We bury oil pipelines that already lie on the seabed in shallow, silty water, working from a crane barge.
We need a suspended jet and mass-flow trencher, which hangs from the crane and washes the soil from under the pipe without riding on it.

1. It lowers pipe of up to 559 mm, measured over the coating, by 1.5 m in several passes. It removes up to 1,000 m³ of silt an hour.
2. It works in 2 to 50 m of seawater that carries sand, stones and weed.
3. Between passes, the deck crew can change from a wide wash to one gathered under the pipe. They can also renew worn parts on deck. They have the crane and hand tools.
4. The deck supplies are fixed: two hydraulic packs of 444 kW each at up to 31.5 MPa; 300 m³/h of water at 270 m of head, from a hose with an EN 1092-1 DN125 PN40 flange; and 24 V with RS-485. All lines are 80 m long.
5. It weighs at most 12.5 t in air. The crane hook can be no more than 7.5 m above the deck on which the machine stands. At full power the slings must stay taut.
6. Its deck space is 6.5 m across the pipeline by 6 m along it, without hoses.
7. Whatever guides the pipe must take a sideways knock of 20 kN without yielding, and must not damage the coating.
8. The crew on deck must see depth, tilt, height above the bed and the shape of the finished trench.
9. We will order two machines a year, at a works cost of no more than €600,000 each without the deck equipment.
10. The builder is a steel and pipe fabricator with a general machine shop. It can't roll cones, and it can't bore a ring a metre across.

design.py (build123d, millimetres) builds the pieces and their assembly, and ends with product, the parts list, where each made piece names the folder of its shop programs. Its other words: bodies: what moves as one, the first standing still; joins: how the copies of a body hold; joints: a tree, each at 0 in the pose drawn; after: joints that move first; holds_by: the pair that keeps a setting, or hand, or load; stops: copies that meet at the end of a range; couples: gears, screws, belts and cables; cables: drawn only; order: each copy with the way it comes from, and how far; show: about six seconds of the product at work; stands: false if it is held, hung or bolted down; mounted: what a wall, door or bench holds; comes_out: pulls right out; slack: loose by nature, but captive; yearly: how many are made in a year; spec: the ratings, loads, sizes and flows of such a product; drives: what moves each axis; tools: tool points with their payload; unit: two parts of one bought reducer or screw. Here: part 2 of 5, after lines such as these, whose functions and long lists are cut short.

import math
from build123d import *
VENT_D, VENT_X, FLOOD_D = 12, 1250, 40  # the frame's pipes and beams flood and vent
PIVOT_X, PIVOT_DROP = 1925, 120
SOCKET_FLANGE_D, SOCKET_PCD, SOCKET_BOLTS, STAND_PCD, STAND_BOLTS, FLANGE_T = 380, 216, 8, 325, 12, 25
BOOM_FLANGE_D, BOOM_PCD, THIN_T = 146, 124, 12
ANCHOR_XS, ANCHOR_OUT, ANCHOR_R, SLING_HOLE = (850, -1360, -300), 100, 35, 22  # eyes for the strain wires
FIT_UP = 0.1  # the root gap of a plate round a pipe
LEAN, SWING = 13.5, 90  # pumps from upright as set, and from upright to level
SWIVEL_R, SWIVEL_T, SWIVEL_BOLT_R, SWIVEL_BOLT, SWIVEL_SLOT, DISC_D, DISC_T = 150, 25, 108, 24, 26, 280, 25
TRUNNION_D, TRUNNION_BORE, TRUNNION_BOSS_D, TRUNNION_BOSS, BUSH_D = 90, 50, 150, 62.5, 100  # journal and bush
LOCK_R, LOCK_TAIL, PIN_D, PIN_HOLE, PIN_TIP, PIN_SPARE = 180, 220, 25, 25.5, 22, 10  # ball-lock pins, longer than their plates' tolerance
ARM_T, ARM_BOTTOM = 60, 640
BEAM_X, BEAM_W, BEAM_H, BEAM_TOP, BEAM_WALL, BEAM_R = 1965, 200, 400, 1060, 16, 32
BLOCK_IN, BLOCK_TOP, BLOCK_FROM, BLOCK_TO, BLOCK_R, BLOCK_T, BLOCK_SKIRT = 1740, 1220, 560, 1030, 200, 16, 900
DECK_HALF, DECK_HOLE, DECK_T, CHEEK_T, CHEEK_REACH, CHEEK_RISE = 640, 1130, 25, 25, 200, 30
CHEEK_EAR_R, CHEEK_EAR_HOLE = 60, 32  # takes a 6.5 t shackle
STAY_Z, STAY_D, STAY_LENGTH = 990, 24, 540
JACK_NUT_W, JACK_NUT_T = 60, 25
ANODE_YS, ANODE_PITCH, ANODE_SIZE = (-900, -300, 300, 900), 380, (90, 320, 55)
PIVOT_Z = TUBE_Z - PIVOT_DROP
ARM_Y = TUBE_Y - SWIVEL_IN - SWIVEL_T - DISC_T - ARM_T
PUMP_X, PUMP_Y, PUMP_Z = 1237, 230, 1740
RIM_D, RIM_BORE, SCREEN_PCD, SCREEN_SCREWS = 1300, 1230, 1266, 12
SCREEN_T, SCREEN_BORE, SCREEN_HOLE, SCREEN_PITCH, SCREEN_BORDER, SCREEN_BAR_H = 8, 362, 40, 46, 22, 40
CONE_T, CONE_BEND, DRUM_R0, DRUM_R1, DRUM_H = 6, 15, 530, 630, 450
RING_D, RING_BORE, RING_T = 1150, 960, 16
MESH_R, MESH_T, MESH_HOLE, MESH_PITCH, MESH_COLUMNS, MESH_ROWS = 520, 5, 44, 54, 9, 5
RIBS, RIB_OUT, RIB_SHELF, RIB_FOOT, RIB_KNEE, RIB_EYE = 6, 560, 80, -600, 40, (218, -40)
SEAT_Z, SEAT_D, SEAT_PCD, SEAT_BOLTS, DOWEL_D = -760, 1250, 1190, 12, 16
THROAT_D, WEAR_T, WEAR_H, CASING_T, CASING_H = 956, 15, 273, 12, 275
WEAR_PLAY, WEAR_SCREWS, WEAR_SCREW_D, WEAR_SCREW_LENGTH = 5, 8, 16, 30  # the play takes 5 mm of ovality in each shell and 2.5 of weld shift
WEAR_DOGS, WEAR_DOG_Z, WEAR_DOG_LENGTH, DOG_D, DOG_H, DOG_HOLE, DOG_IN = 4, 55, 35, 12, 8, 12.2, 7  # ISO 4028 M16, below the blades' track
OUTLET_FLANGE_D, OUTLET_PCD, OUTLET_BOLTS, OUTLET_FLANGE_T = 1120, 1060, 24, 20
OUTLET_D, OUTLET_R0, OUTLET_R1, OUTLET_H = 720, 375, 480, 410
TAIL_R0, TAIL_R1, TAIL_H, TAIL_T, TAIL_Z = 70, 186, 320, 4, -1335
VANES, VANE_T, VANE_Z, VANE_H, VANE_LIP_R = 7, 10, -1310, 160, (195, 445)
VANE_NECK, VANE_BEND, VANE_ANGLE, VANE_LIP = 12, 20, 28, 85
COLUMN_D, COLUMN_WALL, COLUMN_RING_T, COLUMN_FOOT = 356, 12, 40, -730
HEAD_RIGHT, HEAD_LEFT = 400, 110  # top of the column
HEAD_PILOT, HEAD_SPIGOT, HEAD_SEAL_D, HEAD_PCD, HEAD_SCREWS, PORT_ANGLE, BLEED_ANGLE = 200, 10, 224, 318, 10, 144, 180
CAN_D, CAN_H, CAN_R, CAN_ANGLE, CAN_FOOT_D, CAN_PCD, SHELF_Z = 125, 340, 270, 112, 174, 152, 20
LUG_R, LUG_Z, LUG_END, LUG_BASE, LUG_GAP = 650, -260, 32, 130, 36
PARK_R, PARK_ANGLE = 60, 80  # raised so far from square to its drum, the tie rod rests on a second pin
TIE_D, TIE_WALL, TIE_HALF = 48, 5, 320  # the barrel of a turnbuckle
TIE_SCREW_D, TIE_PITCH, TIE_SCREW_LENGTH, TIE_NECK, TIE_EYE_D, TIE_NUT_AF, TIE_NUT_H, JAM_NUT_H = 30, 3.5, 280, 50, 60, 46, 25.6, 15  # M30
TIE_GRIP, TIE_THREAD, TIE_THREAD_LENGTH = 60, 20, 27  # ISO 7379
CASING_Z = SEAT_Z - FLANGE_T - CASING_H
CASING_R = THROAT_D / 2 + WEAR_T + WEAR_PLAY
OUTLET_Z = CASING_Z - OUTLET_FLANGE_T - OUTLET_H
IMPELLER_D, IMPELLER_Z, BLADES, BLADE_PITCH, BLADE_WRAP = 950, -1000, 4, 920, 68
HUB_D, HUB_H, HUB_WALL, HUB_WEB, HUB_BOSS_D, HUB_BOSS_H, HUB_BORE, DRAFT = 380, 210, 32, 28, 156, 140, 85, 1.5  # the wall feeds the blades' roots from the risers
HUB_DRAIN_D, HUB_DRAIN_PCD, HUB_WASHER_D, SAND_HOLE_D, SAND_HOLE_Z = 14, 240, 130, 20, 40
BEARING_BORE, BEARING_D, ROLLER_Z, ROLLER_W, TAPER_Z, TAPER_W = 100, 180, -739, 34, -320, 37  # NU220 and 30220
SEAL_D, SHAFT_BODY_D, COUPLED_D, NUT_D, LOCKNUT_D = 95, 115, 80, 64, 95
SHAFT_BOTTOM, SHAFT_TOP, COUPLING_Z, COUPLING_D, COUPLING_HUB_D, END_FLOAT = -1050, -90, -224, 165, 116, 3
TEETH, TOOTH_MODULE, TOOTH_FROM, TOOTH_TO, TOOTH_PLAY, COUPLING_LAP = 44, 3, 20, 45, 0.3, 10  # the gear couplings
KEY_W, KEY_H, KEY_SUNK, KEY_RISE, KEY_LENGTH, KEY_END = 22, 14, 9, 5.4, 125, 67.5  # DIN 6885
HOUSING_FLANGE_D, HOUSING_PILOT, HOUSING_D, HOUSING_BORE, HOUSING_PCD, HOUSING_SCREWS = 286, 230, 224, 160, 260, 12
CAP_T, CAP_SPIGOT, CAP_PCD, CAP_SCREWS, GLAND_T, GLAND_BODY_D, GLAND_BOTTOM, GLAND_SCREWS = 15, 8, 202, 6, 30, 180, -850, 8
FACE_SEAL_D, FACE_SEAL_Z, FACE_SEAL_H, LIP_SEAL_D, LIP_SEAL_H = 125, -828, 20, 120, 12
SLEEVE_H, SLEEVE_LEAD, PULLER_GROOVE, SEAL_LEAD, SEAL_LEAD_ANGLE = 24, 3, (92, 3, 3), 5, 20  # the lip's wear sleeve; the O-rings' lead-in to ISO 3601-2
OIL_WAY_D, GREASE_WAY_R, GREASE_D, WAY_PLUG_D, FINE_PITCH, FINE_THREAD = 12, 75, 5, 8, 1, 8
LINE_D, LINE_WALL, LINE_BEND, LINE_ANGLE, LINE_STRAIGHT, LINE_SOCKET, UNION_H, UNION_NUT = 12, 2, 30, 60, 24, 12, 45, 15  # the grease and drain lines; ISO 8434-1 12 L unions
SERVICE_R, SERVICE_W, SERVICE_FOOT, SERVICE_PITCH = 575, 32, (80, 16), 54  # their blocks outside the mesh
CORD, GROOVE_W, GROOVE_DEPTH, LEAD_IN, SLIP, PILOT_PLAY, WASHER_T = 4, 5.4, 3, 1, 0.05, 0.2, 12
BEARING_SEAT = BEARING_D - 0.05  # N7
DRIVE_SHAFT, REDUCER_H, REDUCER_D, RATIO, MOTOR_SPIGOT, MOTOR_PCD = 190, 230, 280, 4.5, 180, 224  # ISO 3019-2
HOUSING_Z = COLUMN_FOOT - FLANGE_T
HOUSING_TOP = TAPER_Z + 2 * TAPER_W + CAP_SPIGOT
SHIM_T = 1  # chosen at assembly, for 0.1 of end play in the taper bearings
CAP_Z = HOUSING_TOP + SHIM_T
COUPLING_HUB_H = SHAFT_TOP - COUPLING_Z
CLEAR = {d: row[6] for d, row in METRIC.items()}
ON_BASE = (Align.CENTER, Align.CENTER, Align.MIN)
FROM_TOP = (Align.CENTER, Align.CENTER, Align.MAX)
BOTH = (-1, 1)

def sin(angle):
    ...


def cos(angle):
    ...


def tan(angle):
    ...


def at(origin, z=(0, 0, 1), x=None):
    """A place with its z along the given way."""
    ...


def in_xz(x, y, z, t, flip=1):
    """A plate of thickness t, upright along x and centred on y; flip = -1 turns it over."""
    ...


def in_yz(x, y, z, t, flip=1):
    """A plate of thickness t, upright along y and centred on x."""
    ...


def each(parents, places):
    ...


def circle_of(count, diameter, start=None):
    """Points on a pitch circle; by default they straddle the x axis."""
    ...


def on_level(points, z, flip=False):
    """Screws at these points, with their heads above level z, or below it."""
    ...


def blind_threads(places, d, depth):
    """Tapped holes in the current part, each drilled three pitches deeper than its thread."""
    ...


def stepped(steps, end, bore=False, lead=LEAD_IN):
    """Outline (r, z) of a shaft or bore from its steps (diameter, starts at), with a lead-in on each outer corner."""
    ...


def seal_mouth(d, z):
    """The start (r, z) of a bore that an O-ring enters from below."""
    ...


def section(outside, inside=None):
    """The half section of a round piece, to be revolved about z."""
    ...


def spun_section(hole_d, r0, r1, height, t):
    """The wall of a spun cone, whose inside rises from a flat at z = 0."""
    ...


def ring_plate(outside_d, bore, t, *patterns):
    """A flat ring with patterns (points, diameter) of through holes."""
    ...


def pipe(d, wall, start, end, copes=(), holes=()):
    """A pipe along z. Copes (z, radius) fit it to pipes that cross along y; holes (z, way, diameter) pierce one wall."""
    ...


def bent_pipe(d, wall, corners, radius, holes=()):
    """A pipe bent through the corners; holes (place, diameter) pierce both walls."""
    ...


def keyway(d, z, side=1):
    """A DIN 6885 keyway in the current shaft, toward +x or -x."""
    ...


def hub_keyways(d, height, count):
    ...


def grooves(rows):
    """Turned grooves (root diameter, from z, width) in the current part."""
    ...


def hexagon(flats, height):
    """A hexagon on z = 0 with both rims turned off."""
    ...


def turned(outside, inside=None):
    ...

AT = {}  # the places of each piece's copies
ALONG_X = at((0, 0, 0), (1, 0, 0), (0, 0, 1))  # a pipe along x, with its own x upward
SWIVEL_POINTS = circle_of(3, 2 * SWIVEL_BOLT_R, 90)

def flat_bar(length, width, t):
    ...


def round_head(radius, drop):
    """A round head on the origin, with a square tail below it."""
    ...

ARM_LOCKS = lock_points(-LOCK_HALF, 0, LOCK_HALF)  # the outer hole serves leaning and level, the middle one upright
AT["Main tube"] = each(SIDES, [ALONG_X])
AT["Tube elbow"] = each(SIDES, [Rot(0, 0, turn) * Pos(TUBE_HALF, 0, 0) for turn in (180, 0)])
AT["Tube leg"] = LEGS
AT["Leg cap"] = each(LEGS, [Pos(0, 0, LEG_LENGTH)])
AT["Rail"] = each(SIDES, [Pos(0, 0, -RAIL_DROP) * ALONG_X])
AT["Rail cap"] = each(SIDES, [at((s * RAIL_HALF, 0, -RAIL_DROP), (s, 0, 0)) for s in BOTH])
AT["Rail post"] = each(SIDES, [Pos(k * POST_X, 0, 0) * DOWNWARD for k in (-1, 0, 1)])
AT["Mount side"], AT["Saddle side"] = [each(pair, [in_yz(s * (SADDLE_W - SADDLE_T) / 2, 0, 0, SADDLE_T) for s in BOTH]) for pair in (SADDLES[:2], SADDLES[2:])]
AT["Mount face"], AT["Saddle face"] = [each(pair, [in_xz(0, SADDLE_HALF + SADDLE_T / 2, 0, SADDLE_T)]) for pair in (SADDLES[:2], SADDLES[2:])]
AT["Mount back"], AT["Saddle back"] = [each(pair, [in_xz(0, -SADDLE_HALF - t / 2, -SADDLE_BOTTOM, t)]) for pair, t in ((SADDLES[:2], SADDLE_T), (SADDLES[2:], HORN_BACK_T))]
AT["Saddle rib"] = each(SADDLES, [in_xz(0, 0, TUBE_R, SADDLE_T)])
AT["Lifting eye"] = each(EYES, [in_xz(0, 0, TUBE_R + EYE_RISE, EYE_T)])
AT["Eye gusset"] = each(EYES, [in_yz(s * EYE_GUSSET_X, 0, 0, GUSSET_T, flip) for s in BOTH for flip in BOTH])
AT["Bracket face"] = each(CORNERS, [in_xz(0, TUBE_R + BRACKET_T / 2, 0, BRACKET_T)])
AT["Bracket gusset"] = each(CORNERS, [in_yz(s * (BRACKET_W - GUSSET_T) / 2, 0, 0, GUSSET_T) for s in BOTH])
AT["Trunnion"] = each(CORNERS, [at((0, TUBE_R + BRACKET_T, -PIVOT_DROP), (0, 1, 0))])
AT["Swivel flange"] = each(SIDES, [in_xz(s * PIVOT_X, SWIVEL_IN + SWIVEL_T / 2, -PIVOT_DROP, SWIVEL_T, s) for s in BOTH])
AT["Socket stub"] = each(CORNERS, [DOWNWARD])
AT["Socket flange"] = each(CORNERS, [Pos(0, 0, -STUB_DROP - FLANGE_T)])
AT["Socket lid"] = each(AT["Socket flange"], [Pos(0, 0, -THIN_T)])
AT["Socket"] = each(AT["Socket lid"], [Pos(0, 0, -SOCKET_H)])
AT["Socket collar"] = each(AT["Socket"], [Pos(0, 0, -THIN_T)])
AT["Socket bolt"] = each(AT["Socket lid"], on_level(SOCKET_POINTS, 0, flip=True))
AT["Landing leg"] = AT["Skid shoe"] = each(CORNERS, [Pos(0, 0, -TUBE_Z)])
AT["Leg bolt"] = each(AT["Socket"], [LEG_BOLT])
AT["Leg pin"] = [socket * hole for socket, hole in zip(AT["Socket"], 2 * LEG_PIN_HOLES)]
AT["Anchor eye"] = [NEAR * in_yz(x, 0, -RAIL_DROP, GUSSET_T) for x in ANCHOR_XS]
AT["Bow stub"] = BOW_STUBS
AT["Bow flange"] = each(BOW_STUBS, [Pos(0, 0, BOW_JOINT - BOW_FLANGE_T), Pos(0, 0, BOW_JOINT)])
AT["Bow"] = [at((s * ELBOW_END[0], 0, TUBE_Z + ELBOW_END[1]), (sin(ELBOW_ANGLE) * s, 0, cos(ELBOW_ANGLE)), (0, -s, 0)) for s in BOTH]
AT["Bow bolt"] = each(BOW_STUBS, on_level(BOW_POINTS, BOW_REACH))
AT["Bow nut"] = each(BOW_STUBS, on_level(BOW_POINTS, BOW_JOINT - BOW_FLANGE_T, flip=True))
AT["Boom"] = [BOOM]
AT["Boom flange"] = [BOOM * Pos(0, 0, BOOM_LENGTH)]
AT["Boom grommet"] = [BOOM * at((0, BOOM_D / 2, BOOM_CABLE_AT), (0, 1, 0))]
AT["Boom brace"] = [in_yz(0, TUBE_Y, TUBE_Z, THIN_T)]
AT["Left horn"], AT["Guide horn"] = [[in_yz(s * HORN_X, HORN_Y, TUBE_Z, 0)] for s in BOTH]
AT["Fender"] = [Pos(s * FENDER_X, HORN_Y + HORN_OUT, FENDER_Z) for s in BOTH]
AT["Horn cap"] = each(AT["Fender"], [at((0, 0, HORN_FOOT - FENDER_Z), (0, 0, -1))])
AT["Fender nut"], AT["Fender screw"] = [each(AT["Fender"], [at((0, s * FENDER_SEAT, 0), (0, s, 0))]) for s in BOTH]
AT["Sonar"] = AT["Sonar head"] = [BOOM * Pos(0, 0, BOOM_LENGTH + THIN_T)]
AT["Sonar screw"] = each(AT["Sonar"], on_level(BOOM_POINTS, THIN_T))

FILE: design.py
# ================================================================ cradles; the right one comes first
HANDS = (1, -1)
PUMPS = [Pos(s * PUMP_X, PUMP_Y, PUMP_Z) * Rot(0, 0, 0 if s > 0 else 180) * Rot(0, LEAN, 0) for s in HANDS]
RIGHT, LEFT = PUMPS
BEAM_IN, BEAM_OUT, BEAM_BOTTOM = BEAM_X - BEAM_W / 2, BEAM_X + BEAM_W / 2, BEAM_TOP - BEAM_H
DECK_Z = SEAT_Z - FLANGE_T
SEAT_POINTS, DOWEL_POINTS = circle_of(SEAT_BOLTS, SEAT_PCD), circle_of(2, SEAT_PCD, 90)
BEAM_TAPS = [y + s * ANODE_PITCH / 2 for y in ANODE_YS for s in BOTH]
BEAM_FLOODS = [-600, 600]
BLOCK_SIDE_LENGTH = BLOCK_TO - BLOCK_T - DECK_HALF - CHEEK_T


def from_pump(r, z):
    """A point of the right pump's section, as (x, z) of the machine."""
    return PUMP_X + r * cos(LEAN) + z * sin(LEAN), PUMP_Z - r * sin(LEAN) + z * cos(LEAN)


DECK_OUT = (BEAM_IN - from_pump(0, DECK_Z)[0]) / cos(LEAN)


def make_cross_beam():
    """It lies along y, with its bottom at z = 0."""
    with BuildPart() as beam:
        with BuildSketch(Plane.XZ):
            with Locations((0, BEAM_H / 2)):
                RectangleRounded(BEAM_W, BEAM_H, BEAM_R)
                RectangleRounded(BEAM_W - 2 * BEAM_WALL, BEAM_H - 2 * BEAM_WALL, BEAM_R - BEAM_WALL, mode=Mode.SUBTRACT)
        extrude(amount=ARM_Y, both=True)
        with Locations((0, PUMP_Y, STAY_Z - BEAM_BOTTOM)):
            Cylinder(CLEAR[STAY_D] / 2, 2 * BEAM_W, rotation=(0, 90, 0), mode=Mode.SUBTRACT)
        with Locations(*[(0, y, 0) for y in BEAM_TAPS]):
            Hole(12 / 2, 2 * BEAM_WALL)
        with Locations(*[(0, y, 0) for y in BEAM_FLOODS]):
            Hole(FLOOD_D / 2, 2 * BEAM_WALL)
        with Locations((0, 0, BEAM_H)):
            Hole(VENT_D / 2, 2 * BEAM_WALL)
    return beam.part


def make_cradle_arm():
    """The origin is the pivot."""
    with BuildPart() as arm:
        extrude(round_head(SWIVEL_R, PIVOT_Z - ARM_BOTTOM), amount=ARM_T)
        Hole(BUSH_D / 2)
        with Locations(*SWIVEL_POINTS):
            Hole(CLEAR[SWIVEL_BOLT] / 2)
        with Locations(*ARM_LOCKS):
            Hole(PIN_HOLE / 2)
    return arm.part


def make_clamp_disc():
    """The bush is pressed home against it."""
    with BuildPart() as disc:
        extrude(round_head(DISC_D / 2, LOCK_TAIL), amount=DISC_T)
        Hole(TRUNNION_D / 2 + 2)
        with Locations(*SWIVEL_POINTS):
            Hole(CLEAR[SWIVEL_BOLT] / 2)
        with Locations(*ARM_LOCKS):
            Hole(PIN_HOLE / 2)
    return disc.part


def ball_lock_pin(plates):
    """Its balls, which spring out behind the plates and the spare grip, aren't drawn"""
    return turned(stepped([(PIN_D, -plates - PIN_SPARE - PIN_TIP), (38, 0), (18, 8), (34, 30)], 42))


BUSH_OUTSIDE = stepped([(BUSH_D + 0.09, 0)], ARM_T)
BUSH_INSIDE = stepped([(TRUNNION_D, 0)], ARM_T, bore=True)


def make_swivel_bush():
    return turned(BUSH_OUTSIDE, BUSH_INSIDE)


def make_deck():
    with BuildPart() as deck:
        with BuildSketch():
            Rectangle(DECK_OUT, 2 * DECK_HALF, align=(Align.MIN, Align.CENTER))
            Circle(DECK_HALF)
            Circle(DECK_HOLE / 2, mode=Mode.SUBTRACT)
        extrude(amount=DECK_T)
        with Locations(*SEAT_POINTS):
            Hole(CLEAR[20] / 2)
        with Locations(*DOWEL_POINTS):
            Hole(DOWEL_D / 2)
    return deck.part


def make_deck_cheek():
    """Drawn in the machine's x and z; it hooks over the beam and carries the deck. The crane swings the cradle by the ears of its two cheeks."""
    ear, ear_z = CHEEK_EAR_R - CHEEK_REACH, DECK_Z + CHEEK_EAR_R
    with BuildPart() as cheek:
        with BuildSketch():
            Polygon(
                from_pump(-CHEEK_REACH, ear_z), from_pump(-CHEEK_REACH, DECK_Z - 3 * CHEEK_RISE), (BEAM_IN - 300, BEAM_BOTTOM), (BEAM_IN, BEAM_BOTTOM),
                (BEAM_IN, BEAM_TOP), (BEAM_OUT, BEAM_TOP), (BEAM_OUT, BLOCK_TOP), (BLOCK_IN, BLOCK_TOP), (BLOCK_IN, BEAM_TOP - 60), (BLOCK_IN - 60, BEAM_TOP - 120),
                from_pump(250, DECK_Z + CHEEK_RISE), from_pump(ear + 2 * CHEEK_EAR_R, DECK_Z + CHEEK_RISE), from_pump(ear + CHEEK_EAR_R * cos(45), ear_z + CHEEK_EAR_R * sin(45)), align=None)
            with Locations(from_pump(ear, ear_z)):
                Circle(CHEEK_EAR_R)
                Circle(CHEEK_EAR_HOLE / 2, mode=Mode.SUBTRACT)
        extrude(amount=CHEEK_T)
    return cheek.part


def make_block_end():
    with BuildPart() as end:
        with BuildSketch():
            Polygon((BLOCK_IN, BEAM_TOP - 60), (BEAM_IN - 20, BLOCK_SKIRT), (BEAM_IN, BLOCK_SKIRT), (BEAM_IN, BEAM_TOP), (BEAM_OUT, BEAM_TOP), (BEAM_OUT, BLOCK_TOP), (BLOCK_IN, BLOCK_TOP), align=None)
        extrude(amount=BLOCK_T)
    return end.part


def make_block_side():
    return flat_bar(BLOCK_SIDE_LENGTH, BLOCK_TOP - BEAM_TOP, BLOCK_T)


def make_block_top():
    """The origin is the middle of the edge away from the drum; the corner beside the drum is rounded."""
    with BuildPart() as top:
        with BuildSketch() as outline:
            Rectangle(BEAM_OUT - BLOCK_IN + 20, BLOCK_TO - BLOCK_FROM, align=(Align.CENTER, Align.MIN))
            fillet(outline.vertices().group_by(Axis.Y)[-1].sort_by(Axis.X)[0], BLOCK_R / 2)
        extrude(amount=BLOCK_T)
    return top.part


def make_stay_screw():
    with BuildPart() as screw:
        add(hexagon(36, 20))
        Cylinder(STAY_D / 2, STAY_LENGTH - STAY_D / 2, align=FROM_TOP)
        with Locations((0, 0, STAY_D / 2 - STAY_LENGTH)):
            Sphere(STAY_D / 2 - 0.01)
    return screw.part


def make_jack_nut():
    with BuildPart() as nut:
        with BuildSketch():
            RectangleRounded(JACK_NUT_W, JACK_NUT_W, 6)
        extrude(amount=JACK_NUT_T)
        Hole(STAY_D / 2)
    return nut.part


def make_anode():
    """It hangs under z = 0 by its cast-in strap."""
    with BuildPart() as anode:
        with BuildSketch():
            Rectangle(40, ANODE_PITCH + 40)
            with GridLocations(1, ANODE_PITCH, 1, 2):
                Circle(CLEAR[12] / 2, mode=Mode.SUBTRACT)
        extrude(amount=-6)
        with BuildSketch():
            RectangleRounded(*ANODE_SIZE[:2], 20)
        extrude(amount=-ANODE_SIZE[2], taper=8)
    return anode.part


SWIVELS = [at((s * PIVOT_X, k * ARM_Y, PIVOT_Z), (0, k, 0), (-k, 0, 0)) for s in HANDS for k in BOTH]  # z outward, from the arm's inner face
SWIVEL_GRIP = ARM_T + DISC_T + SWIVEL_T
STAY_TIP = from_pump(RIB_OUT + STAY_D / 2, 0)[0] - (from_pump(RIB_OUT + STAY_D / 2, 0)[1] - STAY_Z) * tan(LEAN) - STAY_D / 2
AT["Cross beam"] = [Pos(s * BEAM_X, 0, BEAM_BOTTOM) for s in HANDS]
AT["Cradle arm"] = AT["Swivel bush"] = SWIVELS
AT["Clamp disc"] = each(SWIVELS, [Pos(0, 0, ARM_T)])
AT["Swivel bolt"] = each(SWIVELS, on_level(SWIVEL_POINTS, 0, flip=True))
AT["Swivel washer"] = each(SWIVELS, on_level(SWIVEL_POINTS, SWIVEL_GRIP))
AT["Swivel nut"] = each(SWIVELS, on_level(SWIVEL_POINTS, SWIVEL_GRIP + 4))
AT["Lock pin"] = [at((s * (PIVOT_X + ARM_LOCKS[0][0]), k * ARM_Y, PIVOT_Z + ARM_LOCKS[0][1]), (0, -k, 0)) for s in HANDS for k in BOTH]
AT["Deck"] = each(PUMPS, [Pos(0, 0, DECK_Z - DECK_T)])
AT["Deck cheek"] = [in_xz(0, PUMP_Y + k * (DECK_HALF + CHEEK_T / 2), 0, CHEEK_T, s) for s in HANDS for k in BOTH]
AT["Block end"] = [in_xz(0, PUMP_Y + k * (BLOCK_TO - BLOCK_T / 2), 0, BLOCK_T, s) for s in HANDS for k in BOTH]
AT["Block side"] = [
    in_yz(s * x, PUMP_Y + k * (BLOCK_TO - BLOCK_T - BLOCK_SIDE_LENGTH / 2), BEAM_TOP, BLOCK_T)
    for s in HANDS for k in BOTH for x in (BLOCK_IN + BLOCK_T / 2, BEAM_OUT - BEAM_R - BLOCK_T / 2)]
AT["Block top"] = [at((s * (BLOCK_IN + BEAM_OUT - 20) / 2, PUMP_Y + k * BLOCK_TO, BLOCK_TOP + BLOCK_T * (s == k)), (0, 0, -s * k), (s, 0, 0)) for s in HANDS for k in BOTH]
AT["Stay screw"] = [at((s * (STAY_TIP + STAY_LENGTH), PUMP_Y, STAY_Z), (s, 0, 0)) for s in HANDS]
AT["Jack nut"], AT["Stay nut"] = [[at((s * (BEAM_X + k * BEAM_W / 2), PUMP_Y, STAY_Z), (s * k, 0, 0)) for s in HANDS] for k in BOTH]
AT["Anode"] = each(AT["Cross beam"], [Pos(0, y, 0) for y in ANODE_YS])
AT["Anode bolt"] = each(AT["Cross beam"], on_level([(0, y) for y in BEAM_TAPS], -6, flip=True))
AT["Deck dowel"] = each(AT["Deck"], on_level(DOWEL_POINTS, 0))
AT["Deck bolt"] = each(AT["Deck"], on_level(SEAT_POINTS, 0, flip=True))

# ================================================================ pump bodies
SCREEN_POINTS = circle_of(SCREEN_SCREWS, SCREEN_PCD)
OUTLET_POINTS = circle_of(OUTLET_BOLTS, OUTLET_PCD)
HEAD_POINTS = circle_of(HEAD_SCREWS, HEAD_PCD)
HOUSING_POINTS = circle_of(HOUSING_SCREWS, HOUSING_PCD)
CAN_POINTS = [(CAN_R + x, y) for x, y in circle_of(4, CAN_PCD)]
DRUM_RISE = DRUM_H - CONE_T - THIN_T
MESH_H = -DRUM_H - RING_T - SEAT_Z
MESH_ARC = 360 / RIBS - 2 * math.degrees(math.asin((THIN_T / 2 + 0.2) / MESH_R))
LINE_Y = MESH_R * sin(180 / RIBS - math.degrees(MESH_PITCH / (MESH_R + MESH_T / 2)) * (MESH_COLUMNS - 1) / 2)  # the lowest opening beside a rib
LINE_RISE = (MESH_H - MESH_PITCH * (MESH_ROWS - 1)) / 2
SERVICE_POINTS = [(s * (SERVICE_R + FLANGE_T / 2), s * (LINE_Y + k * SERVICE_PITCH / 2)) for s in BOTH for k in BOTH]
WEAR_PLACES = [Rot(0, 0, 360 * (k + 0.5) / WEAR_SCREWS) * at((0, 0, CASING_H / 2), (1, 0, 0)) for k in range(WEAR_SCREWS)]
DOG_PLACES = [Rot(0, 0, 360 * (k + 0.5) / WEAR_DOGS) * at((0, 0, WEAR_DOG_Z), (1, 0, 0)) for k in range(WEAR_DOGS)]
DOG_SEATS = each(DOG_PLACES, [Pos(0, 0, CASING_R - WEAR_PLAY)])
HEAD_THREAD, FOOT_THREAD, PORT_D, PORT_THREAD, PLUG_LENGTH = 27, 24, 14, 15, 10
OIL_PORTS = [Rot(0, 0, angle) * at((COLUMN_D / 2, 0, COLUMN_RING_T / 2), (1, 0, 0)) for angle in (PORT_ANGLE, BLEED_ANGLE)]  # the second lies highest


def make_drum_cone():
    with BuildPart() as cone:
        revolve(spun_section(RING_BORE, DRUM_R0, DRUM_R1, DRUM_RISE, CONE_T), Axis.Z)
    return cone.part


def make_drum_rim():
    return ring_plate(RIM_D, RIM_BORE, THIN_T, (SCREEN_POINTS, 10))


def make_drum_ring():
    return ring_plate(RING_D, RING_BORE, RING_T)


def make_drum_rib():
    """Drawn in the pump's radius and height; it carries the column, the ring and the screen. With the screens off, the pump is slung by the holes of three ribs."""
    inner, ring, under = COLUMN_D / 2, RING_BORE / 2 - 0.5, -DRUM_H - RING_T
    with BuildPart() as rib:
        with BuildSketch():
            Polygon((inner, 0), (inner, RIB_FOOT), (THROAT_D / 2, SEAT_Z + 30), (THROAT_D / 2, SEAT_Z), (RIB_OUT, SEAT_Z), (RIB_OUT, under), (ring, under), (ring, RIB_KNEE - DRUM_H), (inner + RIB_SHELF, 0), align=None)
            with Locations(RIB_EYE):
                Circle(SLING_HOLE / 2, mode=Mode.SUBTRACT)
        extrude(amount=THIN_T)
    return rib.part


def make_screen_bar():
    """It runs on from a rib's shelf to the rim, under the screen."""
    shelf, rim = COLUMN_D / 2 + RIB_SHELF, RIM_BORE / 2 - FIT_UP
    slope = (RING_BORE / 2 - 0.5 - shelf) / (DRUM_H - RIB_KNEE)
    with BuildPart() as bar:
        with BuildSketch():
            Polygon((shelf, 0), (shelf + slope * SCREEN_BAR_H, -SCREEN_BAR_H), (rim, -SCREEN_BAR_H), (rim, 0), align=None)
        extrude(amount=THIN_T)
    return bar.part


def make_mesh_panel():
    with BuildPart() as panel:
        revolve(section([(MESH_R + MESH_T, 0), (MESH_R + MESH_T, MESH_H)], [(MESH_R, 0), (MESH_R, MESH_H)]), Axis.Z, MESH_ARC)
        step = math.degrees(MESH_PITCH / (MESH_R + MESH_T / 2))
        columns = [Rot(0, 0, MESH_ARC / 2 + step * (k - (MESH_COLUMNS - 1) / 2)) for k in range(MESH_COLUMNS)]
        with Locations(*each(columns, [Pos(MESH_R, 0, MESH_H / 2 + MESH_PITCH * (k - (MESH_ROWS - 1) / 2)) for k in range(MESH_ROWS)])):
            Box(4 * MESH_T, MESH_HOLE, MESH_HOLE, mode=Mode.SUBTRACT)
    return panel.part


def make_seat_flange():
    return ring_plate(SEAT_D, THROAT_D, FLANGE_T, (SEAT_POINTS, 20), (DOWEL_POINTS, DOWEL_D + 0.5), (SERVICE_POINTS, 8))


def make_casing():
    with BuildPart() as casing:
        add(pipe(2 * (CASING_R + CASING_T), CASING_T, 0, CASING_H))
        with Locations(*WEAR_PLACES, *DOG_PLACES):
            Cylinder(WEAR_SCREW_D / 2, THROAT_D, align=ON_BASE, mode=Mode.SUBTRACT)
    return casing.part


def make_wear_ring():
    """It goes in with 5 a side to spare. Eight jack screws (2 kN for 2.5 mm) then set it round and true to the rotor, by a feeler gauge at a blade's tip,
    to a gap of 2 to 4, and are tightened in opposite pairs to 25 N m: 8 kN each, which grips 6.3 kN m. Its four holes are then drilled through a bush in the casing's threads,
    and four dog points key it against turning and lifting: 2.3 kN each at the stall torque of 4.5 kN m."""
    with BuildPart() as ring:
        add(pipe(THROAT_D + 2 * WEAR_T, WEAR_T, 0, WEAR_H))
        with Locations(*DOG_SEATS):
            Hole(DOG_HOLE / 2, DOG_H)
    return ring.part


def make_casing_flange():
    return ring_plate(OUTLET_FLANGE_D, 2 * (CASING_R + CASING_T + FIT_UP), FLANGE_T, (OUTLET_POINTS, 20))


def column_length(head):
    return head - COLUMN_FOOT - 2 * COLUMN_RING_T


def make_long_column():
    return pipe(COLUMN_D, COLUMN_WALL, 0, column_length(HEAD_RIGHT))


def make_short_column():
    return pipe(COLUMN_D, COLUMN_WALL, 0, column_length(HEAD_LEFT))


def make_foot_ring():
    with BuildPart() as ring:
        revolve(section([(COLUMN_D / 2, 0), (COLUMN_D / 2, COLUMN_RING_T)], [*seal_mouth(HOUSING_PILOT, 0), (HOUSING_PILOT / 2, COLUMN_RING_T)]), Axis.Z)
        blind_threads(on_level(HOUSING_POINTS, 0, flip=True), 12, FOOT_THREAD)
    return ring.part


def make_head_ring():
    with BuildPart() as ring:
        revolve(section([(COLUMN_D / 2, 0), (COLUMN_D / 2, COLUMN_RING_T)], [(HEAD_PILOT / 2, 0), (HEAD_PILOT / 2, COLUMN_RING_T - LEAD_IN), (HEAD_PILOT / 2 + LEAD_IN, COLUMN_RING_T)]), Axis.Z)
        blind_threads(on_level(HEAD_POINTS, COLUMN_RING_T), 16, HEAD_THREAD)
        with BuildSketch(Plane.XY.offset(COLUMN_RING_T)):
            Circle((HEAD_SEAL_D + CORD + GROOVE_W) / 2)
            Circle((HEAD_SEAL_D + CORD - GROOVE_W) / 2, mode=Mode.SUBTRACT)
        extrude(amount=-GROOVE_DEPTH, mode=Mode.SUBTRACT)
        with Locations(*OIL_PORTS):  # M14 x 1.5, for taper fittings to DIN 158; they open under the drive's spigot
            Hole(PORT_D / 2, PORT_THREAD)
            Hole((PORT_D - 1.5) / 2, COLUMN_D / 3)
    return ring.part


def make_screen():
    def half_ring(outside_d, bore, edge):
        with BuildSketch() as half:
            Circle(outside_d / 2)
            Circle(bore / 2, mode=Mode.SUBTRACT)
            with Locations((0, edge)):
                Rectangle(2 * RIM_D, RIM_D, align=(Align.CENTER, Align.MAX), mode=Mode.SUBTRACT)
        return half.face()

    plate, field = half_ring(RIM_D, SCREEN_BORE, 1), half_ring(RIM_BORE, SCREEN_BORE + 2 * SCREEN_BORDER, SCREEN_BORDER / 2)
    across, mesh = 2 * int(RIM_D / SCREEN_PITCH / 2) + 1, Face.make_rect(SCREEN_HOLE, SCREEN_HOLE)
    places = [place for place in each([Rot(0, 0, 45)], GridLocations(SCREEN_PITCH, SCREEN_PITCH, across, across)) if place.position.Y > -1]
    openings = [face.outer_wire() for place in places if (cut := place * mesh & field) for face in cut.faces() if face.area > mesh.area / 4]
    with BuildPart() as screen:
        with Locations(*SCREEN_POINTS[: SCREEN_SCREWS // 2]) as screws:
            openings += [place * Wire.make_circle(CLEAR[10] / 2) for place in screws]
        extrude(Face(plate.outer_wire(), openings), amount=SCREEN_T, dir=(0, 0, 1), clean=False)
    return screen.part


def make_can_shelf():
    with BuildPart() as shelf:
        with BuildSketch():
            Rectangle(CAN_R, CAN_FOOT_D + 10, align=(Align.MIN, Align.CENTER))
            with Locations((CAN_R, 0)):
                Circle(CAN_FOOT_D / 2 + 5)
            Circle(COLUMN_D / 2, mode=Mode.SUBTRACT)
        extrude(amount=THIN_T)
        with Locations(*CAN_POINTS):
            Hole(8 / 2)
    return shelf.part


def make_compensator():
    with BuildPart() as can:
        revolve(section(stepped([(CAN_FOOT_D, 0), (CAN_D, THIN_T), (CAN_D + 8, CAN_H - 50), (24, CAN_H - 20)], CAN_H, lead=2)), Axis.Z)
        with Locations(*circle_of(4, CAN_PCD)):
            Hole(CLEAR[8] / 2)
    return can.part


def make_nipple(d, length):
    """A hose nipple with its crimped sleeve; the thread points to -z."""
    with BuildPart() as nipple:
        revolve(section(stepped([(d, -12), (1.3 * d, 0)], length, lead=0.6)), Axis.Z)
        add(hexagon(1.5 * d, 0.7 * d))
        Hole(d / 4)
    return nipple.part


def drum_skin(z):
    """Where a lug's inner face meets the drum."""
    radius = DRUM_R0 + (DRUM_R1 - DRUM_R0) * (z + DRUM_H - CONE_T) / DRUM_RISE + CONE_T * math.hypot(1, (DRUM_R1 - DRUM_R0) / DRUM_RISE)
    return math.sqrt(radius**2 - (LUG_GAP / 2) ** 2)


PARK_WAY = PARK_ANGLE - math.degrees(math.asin((TIE_SCREW_D + PIN_HOLE) / 2 / PARK_R))
PARK_POINT = (LUG_R + PARK_R * cos(PARK_WAY), LUG_Z + PARK_R * sin(PARK_WAY))


def make_tie_lug():
    """The lower hole takes the tie rod's eye, the upper one the pin that parks the rod."""
    low, high, holes = LUG_Z - LUG_BASE / 2, PARK_POINT[1] + LUG_END, [(LUG_R, LUG_Z), PARK_POINT]
    flank = [(r + LUG_END * sin(PARK_WAY), z - LUG_END * cos(PARK_WAY)) for r, z in holes]
    with BuildPart() as lug:
        with BuildSketch():
            Polygon((drum_skin(low), low), (LUG_R, LUG_Z - LUG_END), *flank, (PARK_POINT[0], high), (drum_skin(high), high), align=None)
            with Locations(*holes):
                Circle(LUG_END)
                Circle(PIN_HOLE / 2, mode=Mode.SUBTRACT)
        extrude(amount=THIN_T)
    return lug.part


def make_outlet_flange():
    return ring_plate(OUTLET_FLANGE_D, THROAT_D, OUTLET_FLANGE_T, (OUTLET_POINTS, CLEAR[20]))


def make_outlet_cone():
    with BuildPart() as cone:
        revolve(spun_section(OUTLET_D, OUTLET_R0, OUTLET_R1, OUTLET_H, CONE_T), Axis.Z)
    return cone.part


def make_tail_cone():
    with BuildPart() as cone:
        revolve(spun_section(FLOOD_D, TAIL_R0, TAIL_R1, TAIL_H, TAIL_T), Axis.Z)
    return cone.part


def vane_blade():
    """The flat part of a guide vane (radius, height above its foot), from the tail cone to the outlet cone."""
    slope = (TAIL_R1 - TAIL_R0) / TAIL_H
    inner = lambda h: TAIL_R0 + slope * (VANE_Z + h - TAIL_Z) + TAIL_T * math.hypot(1, slope)
    outer = lambda h: OUTLET_R0 + (OUTLET_R1 - OUTLET_R0) * (VANE_Z + h - OUTLET_Z) / OUTLET_H - 0.1
    return [(inner(VANE_H), VANE_H), (inner(0), 0), (outer(0), 0), (outer(VANE_H), VANE_H)]


def make_right_vane():
    """Its lip is bent to meet the swirl."""
    with BuildPart() as vane:
        with BuildSketch():
            Polygon(*vane_blade(), align=None)
        extrude(amount=VANE_T)
        with BuildSketch(Plane.YZ.offset(VANE_LIP_R[0])):
            with BuildLine():
                neck = Line((VANE_H, VANE_T), (VANE_H + VANE_NECK, VANE_T))
                bend = JernArc(neck @ 1, neck % 1, VANE_BEND, VANE_ANGLE)
                PolarLine(bend @ 1, VANE_LIP, VANE_ANGLE)
                offset(amount=VANE_T, side=Side.RIGHT)
            make_face()
        extrude(amount=VANE_LIP_R[1] - VANE_LIP_R[0], dir=(1, 0, 0))
    return vane.part


def make_left_vane():
    with BuildPart() as vane:
        add(make_right_vane())
        mirror(about=Plane.XY.offset(VANE_T / 2), mode=Mode.REPLACE)
    return vane.part


def pumps_at(z):
    return each(PUMPS, [Pos(0, 0, z)])


HEADS = [RIGHT * Pos(0, 0, HEAD_RIGHT), LEFT * Pos(0, 0, HEAD_LEFT)]
VANE_PLACES = [Rot(0, 0, 360 * k / VANES) * in_xz(0, 0, VANE_Z, VANE_T) for k in range(VANES)]
AT["Drum cone"] = pumps_at(CONE_T - DRUM_H)
AT["Drum rim"] = pumps_at(-THIN_T)
AT["Drum ring"] = pumps_at(-DRUM_H - RING_T)
AT["Drum rib"] = AT["Screen bar"] = each(PUMPS, [Rot(0, 0, 360 * k / RIBS) * in_xz(0, 0, 0, THIN_T) for k in range(RIBS)])

AT["Mesh panel"] = each(pumps_at(SEAT_Z), [Rot(0, 0, 360 * (k + 0.5) / RIBS - MESH_ARC / 2) for k in range(RIBS)])
AT["Seat flange"] = pumps_at(DECK_Z)
AT["Casing"] = AT["Wear ring"] = AT["Casing flange"] = pumps_at(CASING_Z)
AT["Wear screw"] = each(each(AT["Casing"], WEAR_PLACES), [Pos(0, 0, CASING_R - WEAR_PLAY + WEAR_SCREW_LENGTH)])
AT["Wear dog"] = each(each(AT["Casing"], DOG_SEATS), [Pos(0, 0, WEAR_DOG_LENGTH - DOG_IN)])
AT["Wear nut"] = each(each(AT["Casing"], WEAR_PLACES + DOG_PLACES), [Pos(0, 0, CASING_R + CASING_T)])
AT["Long column"], AT["Short column"] = [[place] for place in pumps_at(COLUMN_FOOT + COLUMN_RING_T)]
AT["Foot ring"] = pumps_at(COLUMN_FOOT)
AT["Head ring"] = each(HEADS, [Pos(0, 0, -COLUMN_RING_T)])
AT["Oil nipple"], AT["Bleed plug"] = [each(AT["Head ring"], [port]) for port in OIL_PORTS]
AT["Head seal"] = each(HEADS, [Pos(0, 0, CORD / 2 - GROOVE_DEPTH)])
AT["Screen"] = each(PUMPS, [Rot(0, 0, turn) for turn in (0, 180)])
AT["Screen bolt"] = each(PUMPS, on_level(SCREEN_POINTS, SCREEN_T))
AT["Can shelf"] = each(pumps_at(SHELF_Z), [Rot(0, 0, CAN_ANGLE)])
AT["Compensator"] = each(AT["Can shelf"], [Pos(CAN_R, 0, THIN_T)])
AT["Can screw"] = each(AT["Can shelf"], on_level(CAN_POINTS, 2 * THIN_T))
AT["Tie lug"] = each(PUMPS, [in_xz(0, s * (LUG_GAP + THIN_T) / 2, 0, THIN_T, -1) for s in BOTH])
AT["Outlet flange"] = pumps_at(CASING_Z - OUTLET_FLANGE_T)
AT["Outlet bolt"] = each(AT["Outlet flange"], on_level(OUTLET_POINTS, 0, flip=True))
AT["Outlet cone"] = pumps_at(OUTLET_Z)
AT["Tail cone"] = pumps_at(TAIL_Z)
AT["Right vane"], AT["Left vane"] = each([RIGHT], VANE_PLACES), each([LEFT], VANE_PLACES)

# ---------------------------------------------------------------- tie rod
TIE_X, TIE_Z = from_pump(-LUG_R, LUG_Z)
TIE_HOLES = [(0, (s, 0, 0), VENT_D) for s in BOTH]
TIE_GROWTH = PIVOT_X - (PIVOT_X - TIE_X) * cos(LEAN) + (PIVOT_Z - TIE_Z) * sin(LEAN) - TIE_X  # each eye screws out so far for the upright setting


def make_tie_rod():
    """With a right-hand nut welded to one end and a left-hand nut to the other, 13.6 turns lengthen the tie from 1088 (pumps leaning) to 1184 (upright)."""
    return pipe(TIE_D, TIE_WALL, -TIE_HALF, TIE_HALF, holes=TIE_HOLES)


def make_tie_eye():
    """The origin is the pin, which lies along x; the shank points to -z."""
    with BuildPart() as eye:
        Sphere(TIE_EYE_D / 2, rotation=(0, 90, 0))
        Box(TIE_SCREW_D + 2, 2 * TIE_EYE_D, 2 * TIE_EYE_D, mode=Mode.INTERSECT)
        revolve(section(stepped([(TIE_SCREW_D, -TIE_SCREW_LENGTH)], 0, lead=2)), Axis.Z)
        Cylinder(PIN_HOLE / 2, TIE_EYE_D, rotation=(0, 90, 0), mode=Mode.SUBTRACT)
    return eye.part


def make_tie_bolt():
    """Its nut tightens on the shoulder, so that the rod stays free."""
    with BuildPart() as bolt:
        revolve(section(stepped([(TIE_THREAD, -TIE_GRIP - TIE_THREAD_LENGTH), (PIN_D, -TIE_GRIP), (36, 0)], 16, lead=0)), Axis.Z)
        with BuildSketch(Plane.XY.offset(16)):
            RegularPolygon(12 / 2, 6, major_radius=False)
        extrude(amount=-10, mode=Mode.SUBTRACT)
    return bolt.part


AT["Tie rod"] = [Pos(0, PUMP_Y, TIE_Z) * ALONG_X]
AT["Tie eye"], AT["Left tie eye"] = [[at((s * TIE_X, PUMP_Y, TIE_Z), (s, 0, 0))] for s in HANDS]
AT["Barrel nut"], AT["Left barrel nut"] = [[at((s * TIE_HALF, PUMP_Y, TIE_Z), (s, 0, 0))] for s in HANDS]
AT["Jam nut"] = each(AT["Barrel nut"], [Pos(0, 0, TIE_NUT_H)])
AT["Park pin"] = [LEFT * at((-PARK_POINT[0], -LUG_GAP / 2 - THIN_T, PARK_POINT[1]), (0, -1, 0))]
AT["Tie pin"], AT["Tie bolt"] = [[at((s * TIE_X, PUMP_Y + LUG_GAP / 2 + THIN_T, TIE_Z), (0, 1, 0))] for s in HANDS]
AT["Tie nut"] = each(AT["Tie bolt"], on_level([(0, 0)], -TIE_GRIP, flip=True))

# ================================================================ cartridges and rotors, drawn at their height in the pump
CONE_BACK = 3  # a 30220's cone stands this far behind its cup
LOCKNUT_Z = TAPER_Z + 2 * TAPER_W - CONE_BACK
HUB_TOP = IMPELLER_Z + HUB_BOSS_H
SHAFT_STEPS = [
    (NUT_D, SHAFT_BOTTOM), (HUB_BORE - 0.03, IMPELLER_Z + 2), (SEAL_D, HUB_TOP + SLEEVE_H), (BEARING_BORE + 0.02, ROLLER_Z), (SHAFT_BODY_D, ROLLER_Z + ROLLER_W),
    (BEARING_BORE + 0.02, TAPER_Z + CONE_BACK), (LOCKNUT_D, LOCKNUT_Z - 2), (COUPLED_D - 0.03, COUPLING_Z)]
SHAFT_RELIEFS = [(NUT_D - 6, IMPELLER_Z - 6, 8), (LOCKNUT_D - 3, LOCKNUT_Z - 2, 5)]
HUB_KEYS = [(HUB_BORE, IMPELLER_Z + HUB_BOSS_H / 2, side) for side in BOTH]  # two, for the bronze hub
SHAFT_KEYS = [*HUB_KEYS, (COUPLED_D, SHAFT_TOP - KEY_END, 1)]
DRIVE_SHOULDER = COUPLING_HUB_H - DRIVE_SHAFT
HOUSING_STEPS = [(HOUSING_FLANGE_D, HOUSING_Z), (HOUSING_PILOT - PILOT_PLAY, COLUMN_FOOT), (HOUSING_D, COLUMN_FOOT + COLUMN_RING_T)]
HOUSING_BORES = [(BEARING_SEAT, HOUSING_Z), (HOUSING_BORE, ROLLER_Z + ROLLER_W), (BEARING_SEAT, TAPER_Z)]
HOUSING_INSIDE = seal_mouth(*HOUSING_BORES[0]) + stepped(HOUSING_BORES, HOUSING_TOP, bore=True)[2:]
HOUSING_WAYS = [at((s * HOUSING_D / 2, 0, COLUMN_FOOT + COLUMN_RING_T + OIL_WAY_D), (s, 0, 0)) for s in BOTH]  # the column drains through them
HOUSING_GROOVE = (HOUSING_PILOT - 2 * GROOVE_DEPTH, COLUMN_FOOT + 16, GROOVE_W)
CAP_POINTS, GLAND_POINTS, CAP_THREAD = circle_of(CAP_SCREWS, CAP_PCD), circle_of(GLAND_SCREWS, CAP_PCD), 18
CAP_OUTSIDE = stepped([(BEARING_D - PILOT_PLAY, HOUSING_TOP - CAP_SPIGOT), (HOUSING_D, CAP_Z)], CAP_Z + CAP_T)
CAP_INSIDE = stepped([(HOUSING_BORE, HOUSING_TOP - CAP_SPIGOT)], CAP_Z + CAP_T, bore=True)
GLAND_OUTSIDE = stepped([(GLAND_BODY_D, GLAND_BOTTOM), (HOUSING_PILOT, HOUSING_Z - GLAND_T), (BEARING_D - PILOT_PLAY, HOUSING_Z)], ROLLER_Z)
GLAND_INSIDE = stepped([
    (LIP_SEAL_D, GLAND_BOTTOM), (SEAL_D + 10, GLAND_BOTTOM + LIP_SEAL_H), (FACE_SEAL_D, FACE_SEAL_Z), (FACE_SEAL_D + 9, FACE_SEAL_Z + FACE_SEAL_H),
    (HOUSING_BORE + 2, HOUSING_Z - 4)], ROLLER_Z, bore=True)
GLAND_GROOVE = (BEARING_D - 2 * GROOVE_DEPTH, HOUSING_Z + SEAL_LEAD + 1.5, GROOVE_W)
# The drain leaves on the low side, under the roller bearing, and shows any water. Grease comes in opposite, runs down the wall and purges the lip.
SUMP_PORT, GREASE_PORT = [at((s * HOUSING_PILOT / 2, 0, HOUSING_Z - GLAND_T / 2), (s, 0, 0)) for s in HANDS]
WAY_MOUTHS = [at((-GREASE_WAY_R, 0, GLAND_BOTTOM), (0, 0, -1)), at((-GLAND_BODY_D / 2, 0, (GLAND_BOTTOM + LIP_SEAL_H + FACE_SEAL_Z) / 2), (-1, 0, 0))]  # both are plugged
WAY_D = WAY_PLUG_D - FINE_PITCH
WAY_DEPTHS = [HOUSING_Z - GLAND_T / 2 - GLAND_BOTTOM + GREASE_D, GLAND_BODY_D / 2 - GREASE_WAY_R + 2]
PORT_DEPTHS = [(SUMP_PORT, HOUSING_PILOT / 4), (GREASE_PORT, PORT_THREAD + 5)]
GREASE_HOLES = [(GREASE_PORT, HOUSING_PILOT / 2 - GREASE_WAY_R), (WAY_MOUTHS[1], GLAND_BODY_D / 4)]
SAND_HOLES = [Rot(0, 0, 180 * k / BLADES) * at((HUB_D / 2, 0, SAND_HOLE_Z), (1, 0, 0)) for k in range(2 * BLADES)]  # what settles in the hub's cup is slung out through them
LINE_FROM, LINE_TO = Vector(HOUSING_PILOT / 2 + UNION_H - LINE_SOCKET, 0, HOUSING_Z - GLAND_T / 2), Vector(SERVICE_R - UNION_H + LINE_SOCKET, LINE_Y, SEAT_Z + LINE_RISE)
LINE_KNEE = LINE_FROM.X + LINE_STRAIGHT + LINE_BEND * tan(LINE_ANGLE / 2)
LINE_CORNERS = [
    tuple(LINE_FROM), (LINE_KNEE, 0, LINE_FROM.Z), (LINE_KNEE + math.hypot(LINE_Y, LINE_TO.Z - LINE_FROM.Z) / tan(LINE_ANGLE), LINE_Y, LINE_TO.Z), tuple(LINE_TO)]
SERVICE_HOLES = [at((s * SERVICE_PITCH / 2, SERVICE_FOOT[1] - LINE_RISE, FLANGE_T / 2), (0, 1, 0)) for s in BOTH]
HUB_DRAINS = circle_of(2 * BLADES, HUB_DRAIN_PCD)
GRUB, GRUB_D, GRUB_LENGTH = at((0, 0, COUPLING_HUB_H - KEY_END), (-1, 0, 0)), 12, 16  # it presses the shaft, opposite the key


def make_pump_shaft():
    with BuildPart() as shaft:
        revolve(section(stepped(SHAFT_STEPS, SHAFT_TOP)), Axis.Z)
        grooves(SHAFT_RELIEFS)
        for seat in SHAFT_KEYS:
            keyway(*seat)
    return shaft.part


def coupling_teeth(z, play=0):
    """The outline of a gear coupling's teeth; their crowned involute flanks are drawn straight"""
    radius, step = TEETH * TOOTH_MODULE / 2 + play, 360 / TEETH
    tooth = [(-TOOTH_MODULE, -0.36), (TOOTH_MODULE, -0.14), (TOOTH_MODULE, 0.14), (-TOOTH_MODULE, 0.36)]
    with BuildSketch(Plane.XY.offset(z)) as teeth:
        Polygon(*[((radius + rise) * cos(step * (k + turn)), (radius + rise) * sin(step * (k + turn))) for k in range(TEETH) for rise, turn in tooth], align=None)
    return teeth.sketch


def make_coupling_hub():
    """The origin lies on its shaft's shoulder."""
    with BuildPart() as hub:
        extrude(coupling_teeth(TOOTH_FROM), amount=TOOTH_TO - TOOTH_FROM)
        revolve(section(stepped([(COUPLING_HUB_D, 0)], COUPLING_HUB_H)), Axis.Z)
        revolve(section(stepped([(COUPLED_D, 0)], COUPLING_HUB_H, bore=True)), Axis.Z, mode=Mode.SUBTRACT)
        hub_keyways(COUPLED_D, COUPLING_HUB_H, 1)
        with Locations(GRUB):
            Cylinder(GRUB_D / 2, COUPLING_D, align=ON_BASE, mode=Mode.SUBTRACT)
    return hub.part


def coupling_sleeve(head):
    """It rests on the lower hub's teeth and rocks 0.75 degree on each hub, which takes 2.5 mm or more of offset. It runs in the column's oil."""
    low, high = COUPLING_Z, head + DRIVE_SHOULDER
    with BuildPart() as sleeve:
        revolve(section(stepped([(COUPLING_D, low + COUPLING_LAP)], high - COUPLING_LAP), stepped([(COUPLING_HUB_D + 6, low + COUPLING_LAP)], high - COUPLING_LAP, bore=True, lead=0)), Axis.Z)
        extrude(coupling_teeth(low, TOOTH_PLAY), amount=TOOTH_TO, mode=Mode.SUBTRACT)
        extrude(coupling_teeth(high, TOOTH_PLAY), amount=-TOOTH_TO - END_FLOAT, mode=Mode.SUBTRACT)
    return sleeve.part


def make_set_screw(d, length, dog=False):
    with BuildPart() as screw:
        revolve(section(stepped([(DOG_D, -length), (d, DOG_H - length)] if dog else [(d, -length)], 0)), Axis.Z)
        with BuildSketch():
            RegularPolygon(d / 4, 6, major_radius=False)
        extrude(amount=-min(d, length) / 2, mode=Mode.SUBTRACT)
    return screw.part


def make_key():
    with BuildPart() as key:
        with BuildSketch(Plane.YZ):
            SlotOverall(KEY_LENGTH - 0.04, KEY_W - 0.04, rotation=90)
        extrude(amount=KEY_H)
    return key.part


def make_bearing_housing():
    with BuildPart() as housing:
        revolve(section(stepped(HOUSING_STEPS, HOUSING_TOP), HOUSING_INSIDE), Axis.Z)
        grooves([HOUSING_GROOVE])
        with Locations(*HOUSING_WAYS):
            Hole(OIL_WAY_D / 2, HOUSING_D / 3)
        with Locations(*on_level(HOUSING_POINTS, HOUSING_Z)):
            Hole(CLEAR[12] / 2, FLANGE_T)
        blind_threads(on_level(GLAND_POINTS, HOUSING_Z, flip=True) + on_level(CAP_POINTS, HOUSING_TOP), 10, CAP_THREAD)
    return housing.part


def make_bearing_cap():
    with BuildPart() as cap:
        revolve(section(CAP_OUTSIDE, CAP_INSIDE), Axis.Z)
        with Locations(*on_level(CAP_POINTS, HOUSING_TOP)):
            Hole(CLEAR[10] / 2)
    return cap.part


def make_bearing_shim():
    return ring_plate(HOUSING_D, BEARING_D + 1, SHIM_T, (CAP_POINTS, CLEAR[10]))


def make_seal_housing():
    with BuildPart() as gland:
        revolve(section(GLAND_OUTSIDE, GLAND_INSIDE), Axis.Z)
        grooves([GLAND_GROOVE])
        with Locations(*on_level(GLAND_POINTS, HOUSING_Z)):
            Hole(CLEAR[10] / 2)
        for port, depth in PORT_DEPTHS:  # M14 x 1.5
            with Locations(port):
                Hole(PORT_D / 2, PORT_THREAD)
                Hole((PORT_D - 1.5) / 2, depth)
        for mouth, depth in zip(WAY_MOUTHS, WAY_DEPTHS):
            with Locations(mouth):
                Hole(WAY_PLUG_D / 2, FINE_THREAD + 2 * FINE_PITCH)
                Hole(WAY_D / 2, depth)
        for mouth, depth in GREASE_HOLES:
            with Locations(mouth):
                Hole(GREASE_D / 2, depth)
    return gland.part


def make_service_line():
    """It climbs from the hub's rim to 75 above the blades, more than the screens let through, and leaves by an opening of the mesh."""
    return bent_pipe(LINE_D, LINE_WALL, LINE_CORNERS, LINE_BEND)


def make_line_union():
    """A long stud coupling with its cutting ring and nut; the taper thread points to -z."""
    with BuildPart() as union:
        revolve(section(stepped([(PORT_D, -12), (16, 0)], UNION_H, lead=0.6)), Axis.Z)
        add(hexagon(19, 8))
        with Locations((0, 0, UNION_H - UNION_NUT)):
            add(hexagon(22, UNION_NUT))
        with Locations((0, 0, UNION_H)):
            CounterBoreHole(LINE_D / 2 - LINE_WALL, LINE_D / 2, LINE_SOCKET)
    return union.part


def make_service_block():
    """The origin is the line's axis. It stands on the seat flange, with the line's union in one face and the nipple or the plug in the other."""
    with BuildPart() as block:
        with BuildSketch():
            Circle(SERVICE_W / 2)
            with Locations((0, -LINE_RISE)):
                Rectangle(SERVICE_W, LINE_RISE, align=(Align.CENTER, Align.MIN))
                Rectangle(*SERVICE_FOOT, align=(Align.CENTER, Align.MIN))
        extrude(amount=FLANGE_T)
        Hole(PORT_D / 2)
        with Locations(*SERVICE_HOLES):
            Hole(CLEAR[8] / 2)
    return block.part


def make_grease_nipple():
    with BuildPart() as nipple:
        revolve(section([(PORT_D / 2 - 1, -FINE_THREAD), (PORT_D / 2, 1 - FINE_THREAD), (PORT_D / 2, 0), (4, 6), (2.4, 9), (2.4, 11), (3.25, 13), (2, 15.5)]), Axis.Z)
        add(hexagon(17, 6))
    return nipple.part


def make_seal_sleeve():
    """The lip runs on its ceramic skin. It is no larger than the shaft under the face seal, so that seat and head pass over it.
    It slides on last, on sealant, and the hub clamps it against the shaft's shoulder; a puller grips its groove."""
    outside = [*stepped([(SEAL_D, 0)], SLEEVE_H - SLEEVE_LEAD, lead=0), (SEAL_D / 2 - SLEEVE_LEAD * tan(SEAL_LEAD_ANGLE), SLEEVE_H)]
    with BuildPart() as sleeve:
        revolve(section(outside, stepped([(HUB_BORE + 0.02, 0)], SLEEVE_H, bore=True, lead=0.5)), Axis.Z)
        grooves([PULLER_GROOVE])
    return sleeve.part


def make_roller_outer():
    return turned(stepped([(BEARING_D, 0)], ROLLER_W, lead=2), [(80.05, 0), (80.05, ROLLER_W)])


def make_roller_inner():
    """Inner ring and rollers"""
    return turned(stepped([(119, 0), (160, 6), (119, ROLLER_W - 6)], ROLLER_W, lead=0), stepped([(BEARING_BORE, 0)], ROLLER_W, bore=True, lead=2))


def make_taper_cup():
    return turned(stepped([(BEARING_D, 0)], 29, lead=2), [(74.05, 0), (74.05 + 29 * tan(16), 29)])


def make_taper_cone():
    """Cone and rollers"""
    rollers = [(62, 5), (74 + 5 * tan(16), 5), (74 + 28 * tan(16), 28), (69, 32)]
    return turned([(62, CONE_BACK), *rollers, (69, TAPER_W)], stepped([(BEARING_BORE, CONE_BACK)], TAPER_W, bore=True, lead=2))


def make_locknut():
    with BuildPart() as nut:
        revolve(section([(56.5, 0), (62.5, 4), (62.5, 17)], [(LOCKNUT_D / 2, 0), (LOCKNUT_D / 2, 17)]), Axis.Z)
        with PolarLocations(62.5, 4):
            Box(8, 10, 40, mode=Mode.SUBTRACT)
    return nut.part


def make_seal_seat():
    return turned(stepped([(FACE_SEAL_D, 0)], FACE_SEAL_H), [(SEAL_D / 2 + 1.5, 0), (SEAL_D / 2 + 1.5, FACE_SEAL_H)])


def make_seal_head():
    height = ROLLER_Z - FACE_SEAL_Z
    return turned(stepped([(112, FACE_SEAL_H), (124, FACE_SEAL_H + 10), (110, FACE_SEAL_H + 25), (118, height - 18)], height), [(SEAL_D / 2, FACE_SEAL_H), (SEAL_D / 2, height)])


def make_lip_seal():
    return turned(stepped([(LIP_SEAL_D, 0)], LIP_SEAL_H), [(58, 0), (58, 8), (52, 8), (50, 2), (SEAL_D / 2, 3), (50, LIP_SEAL_H)])
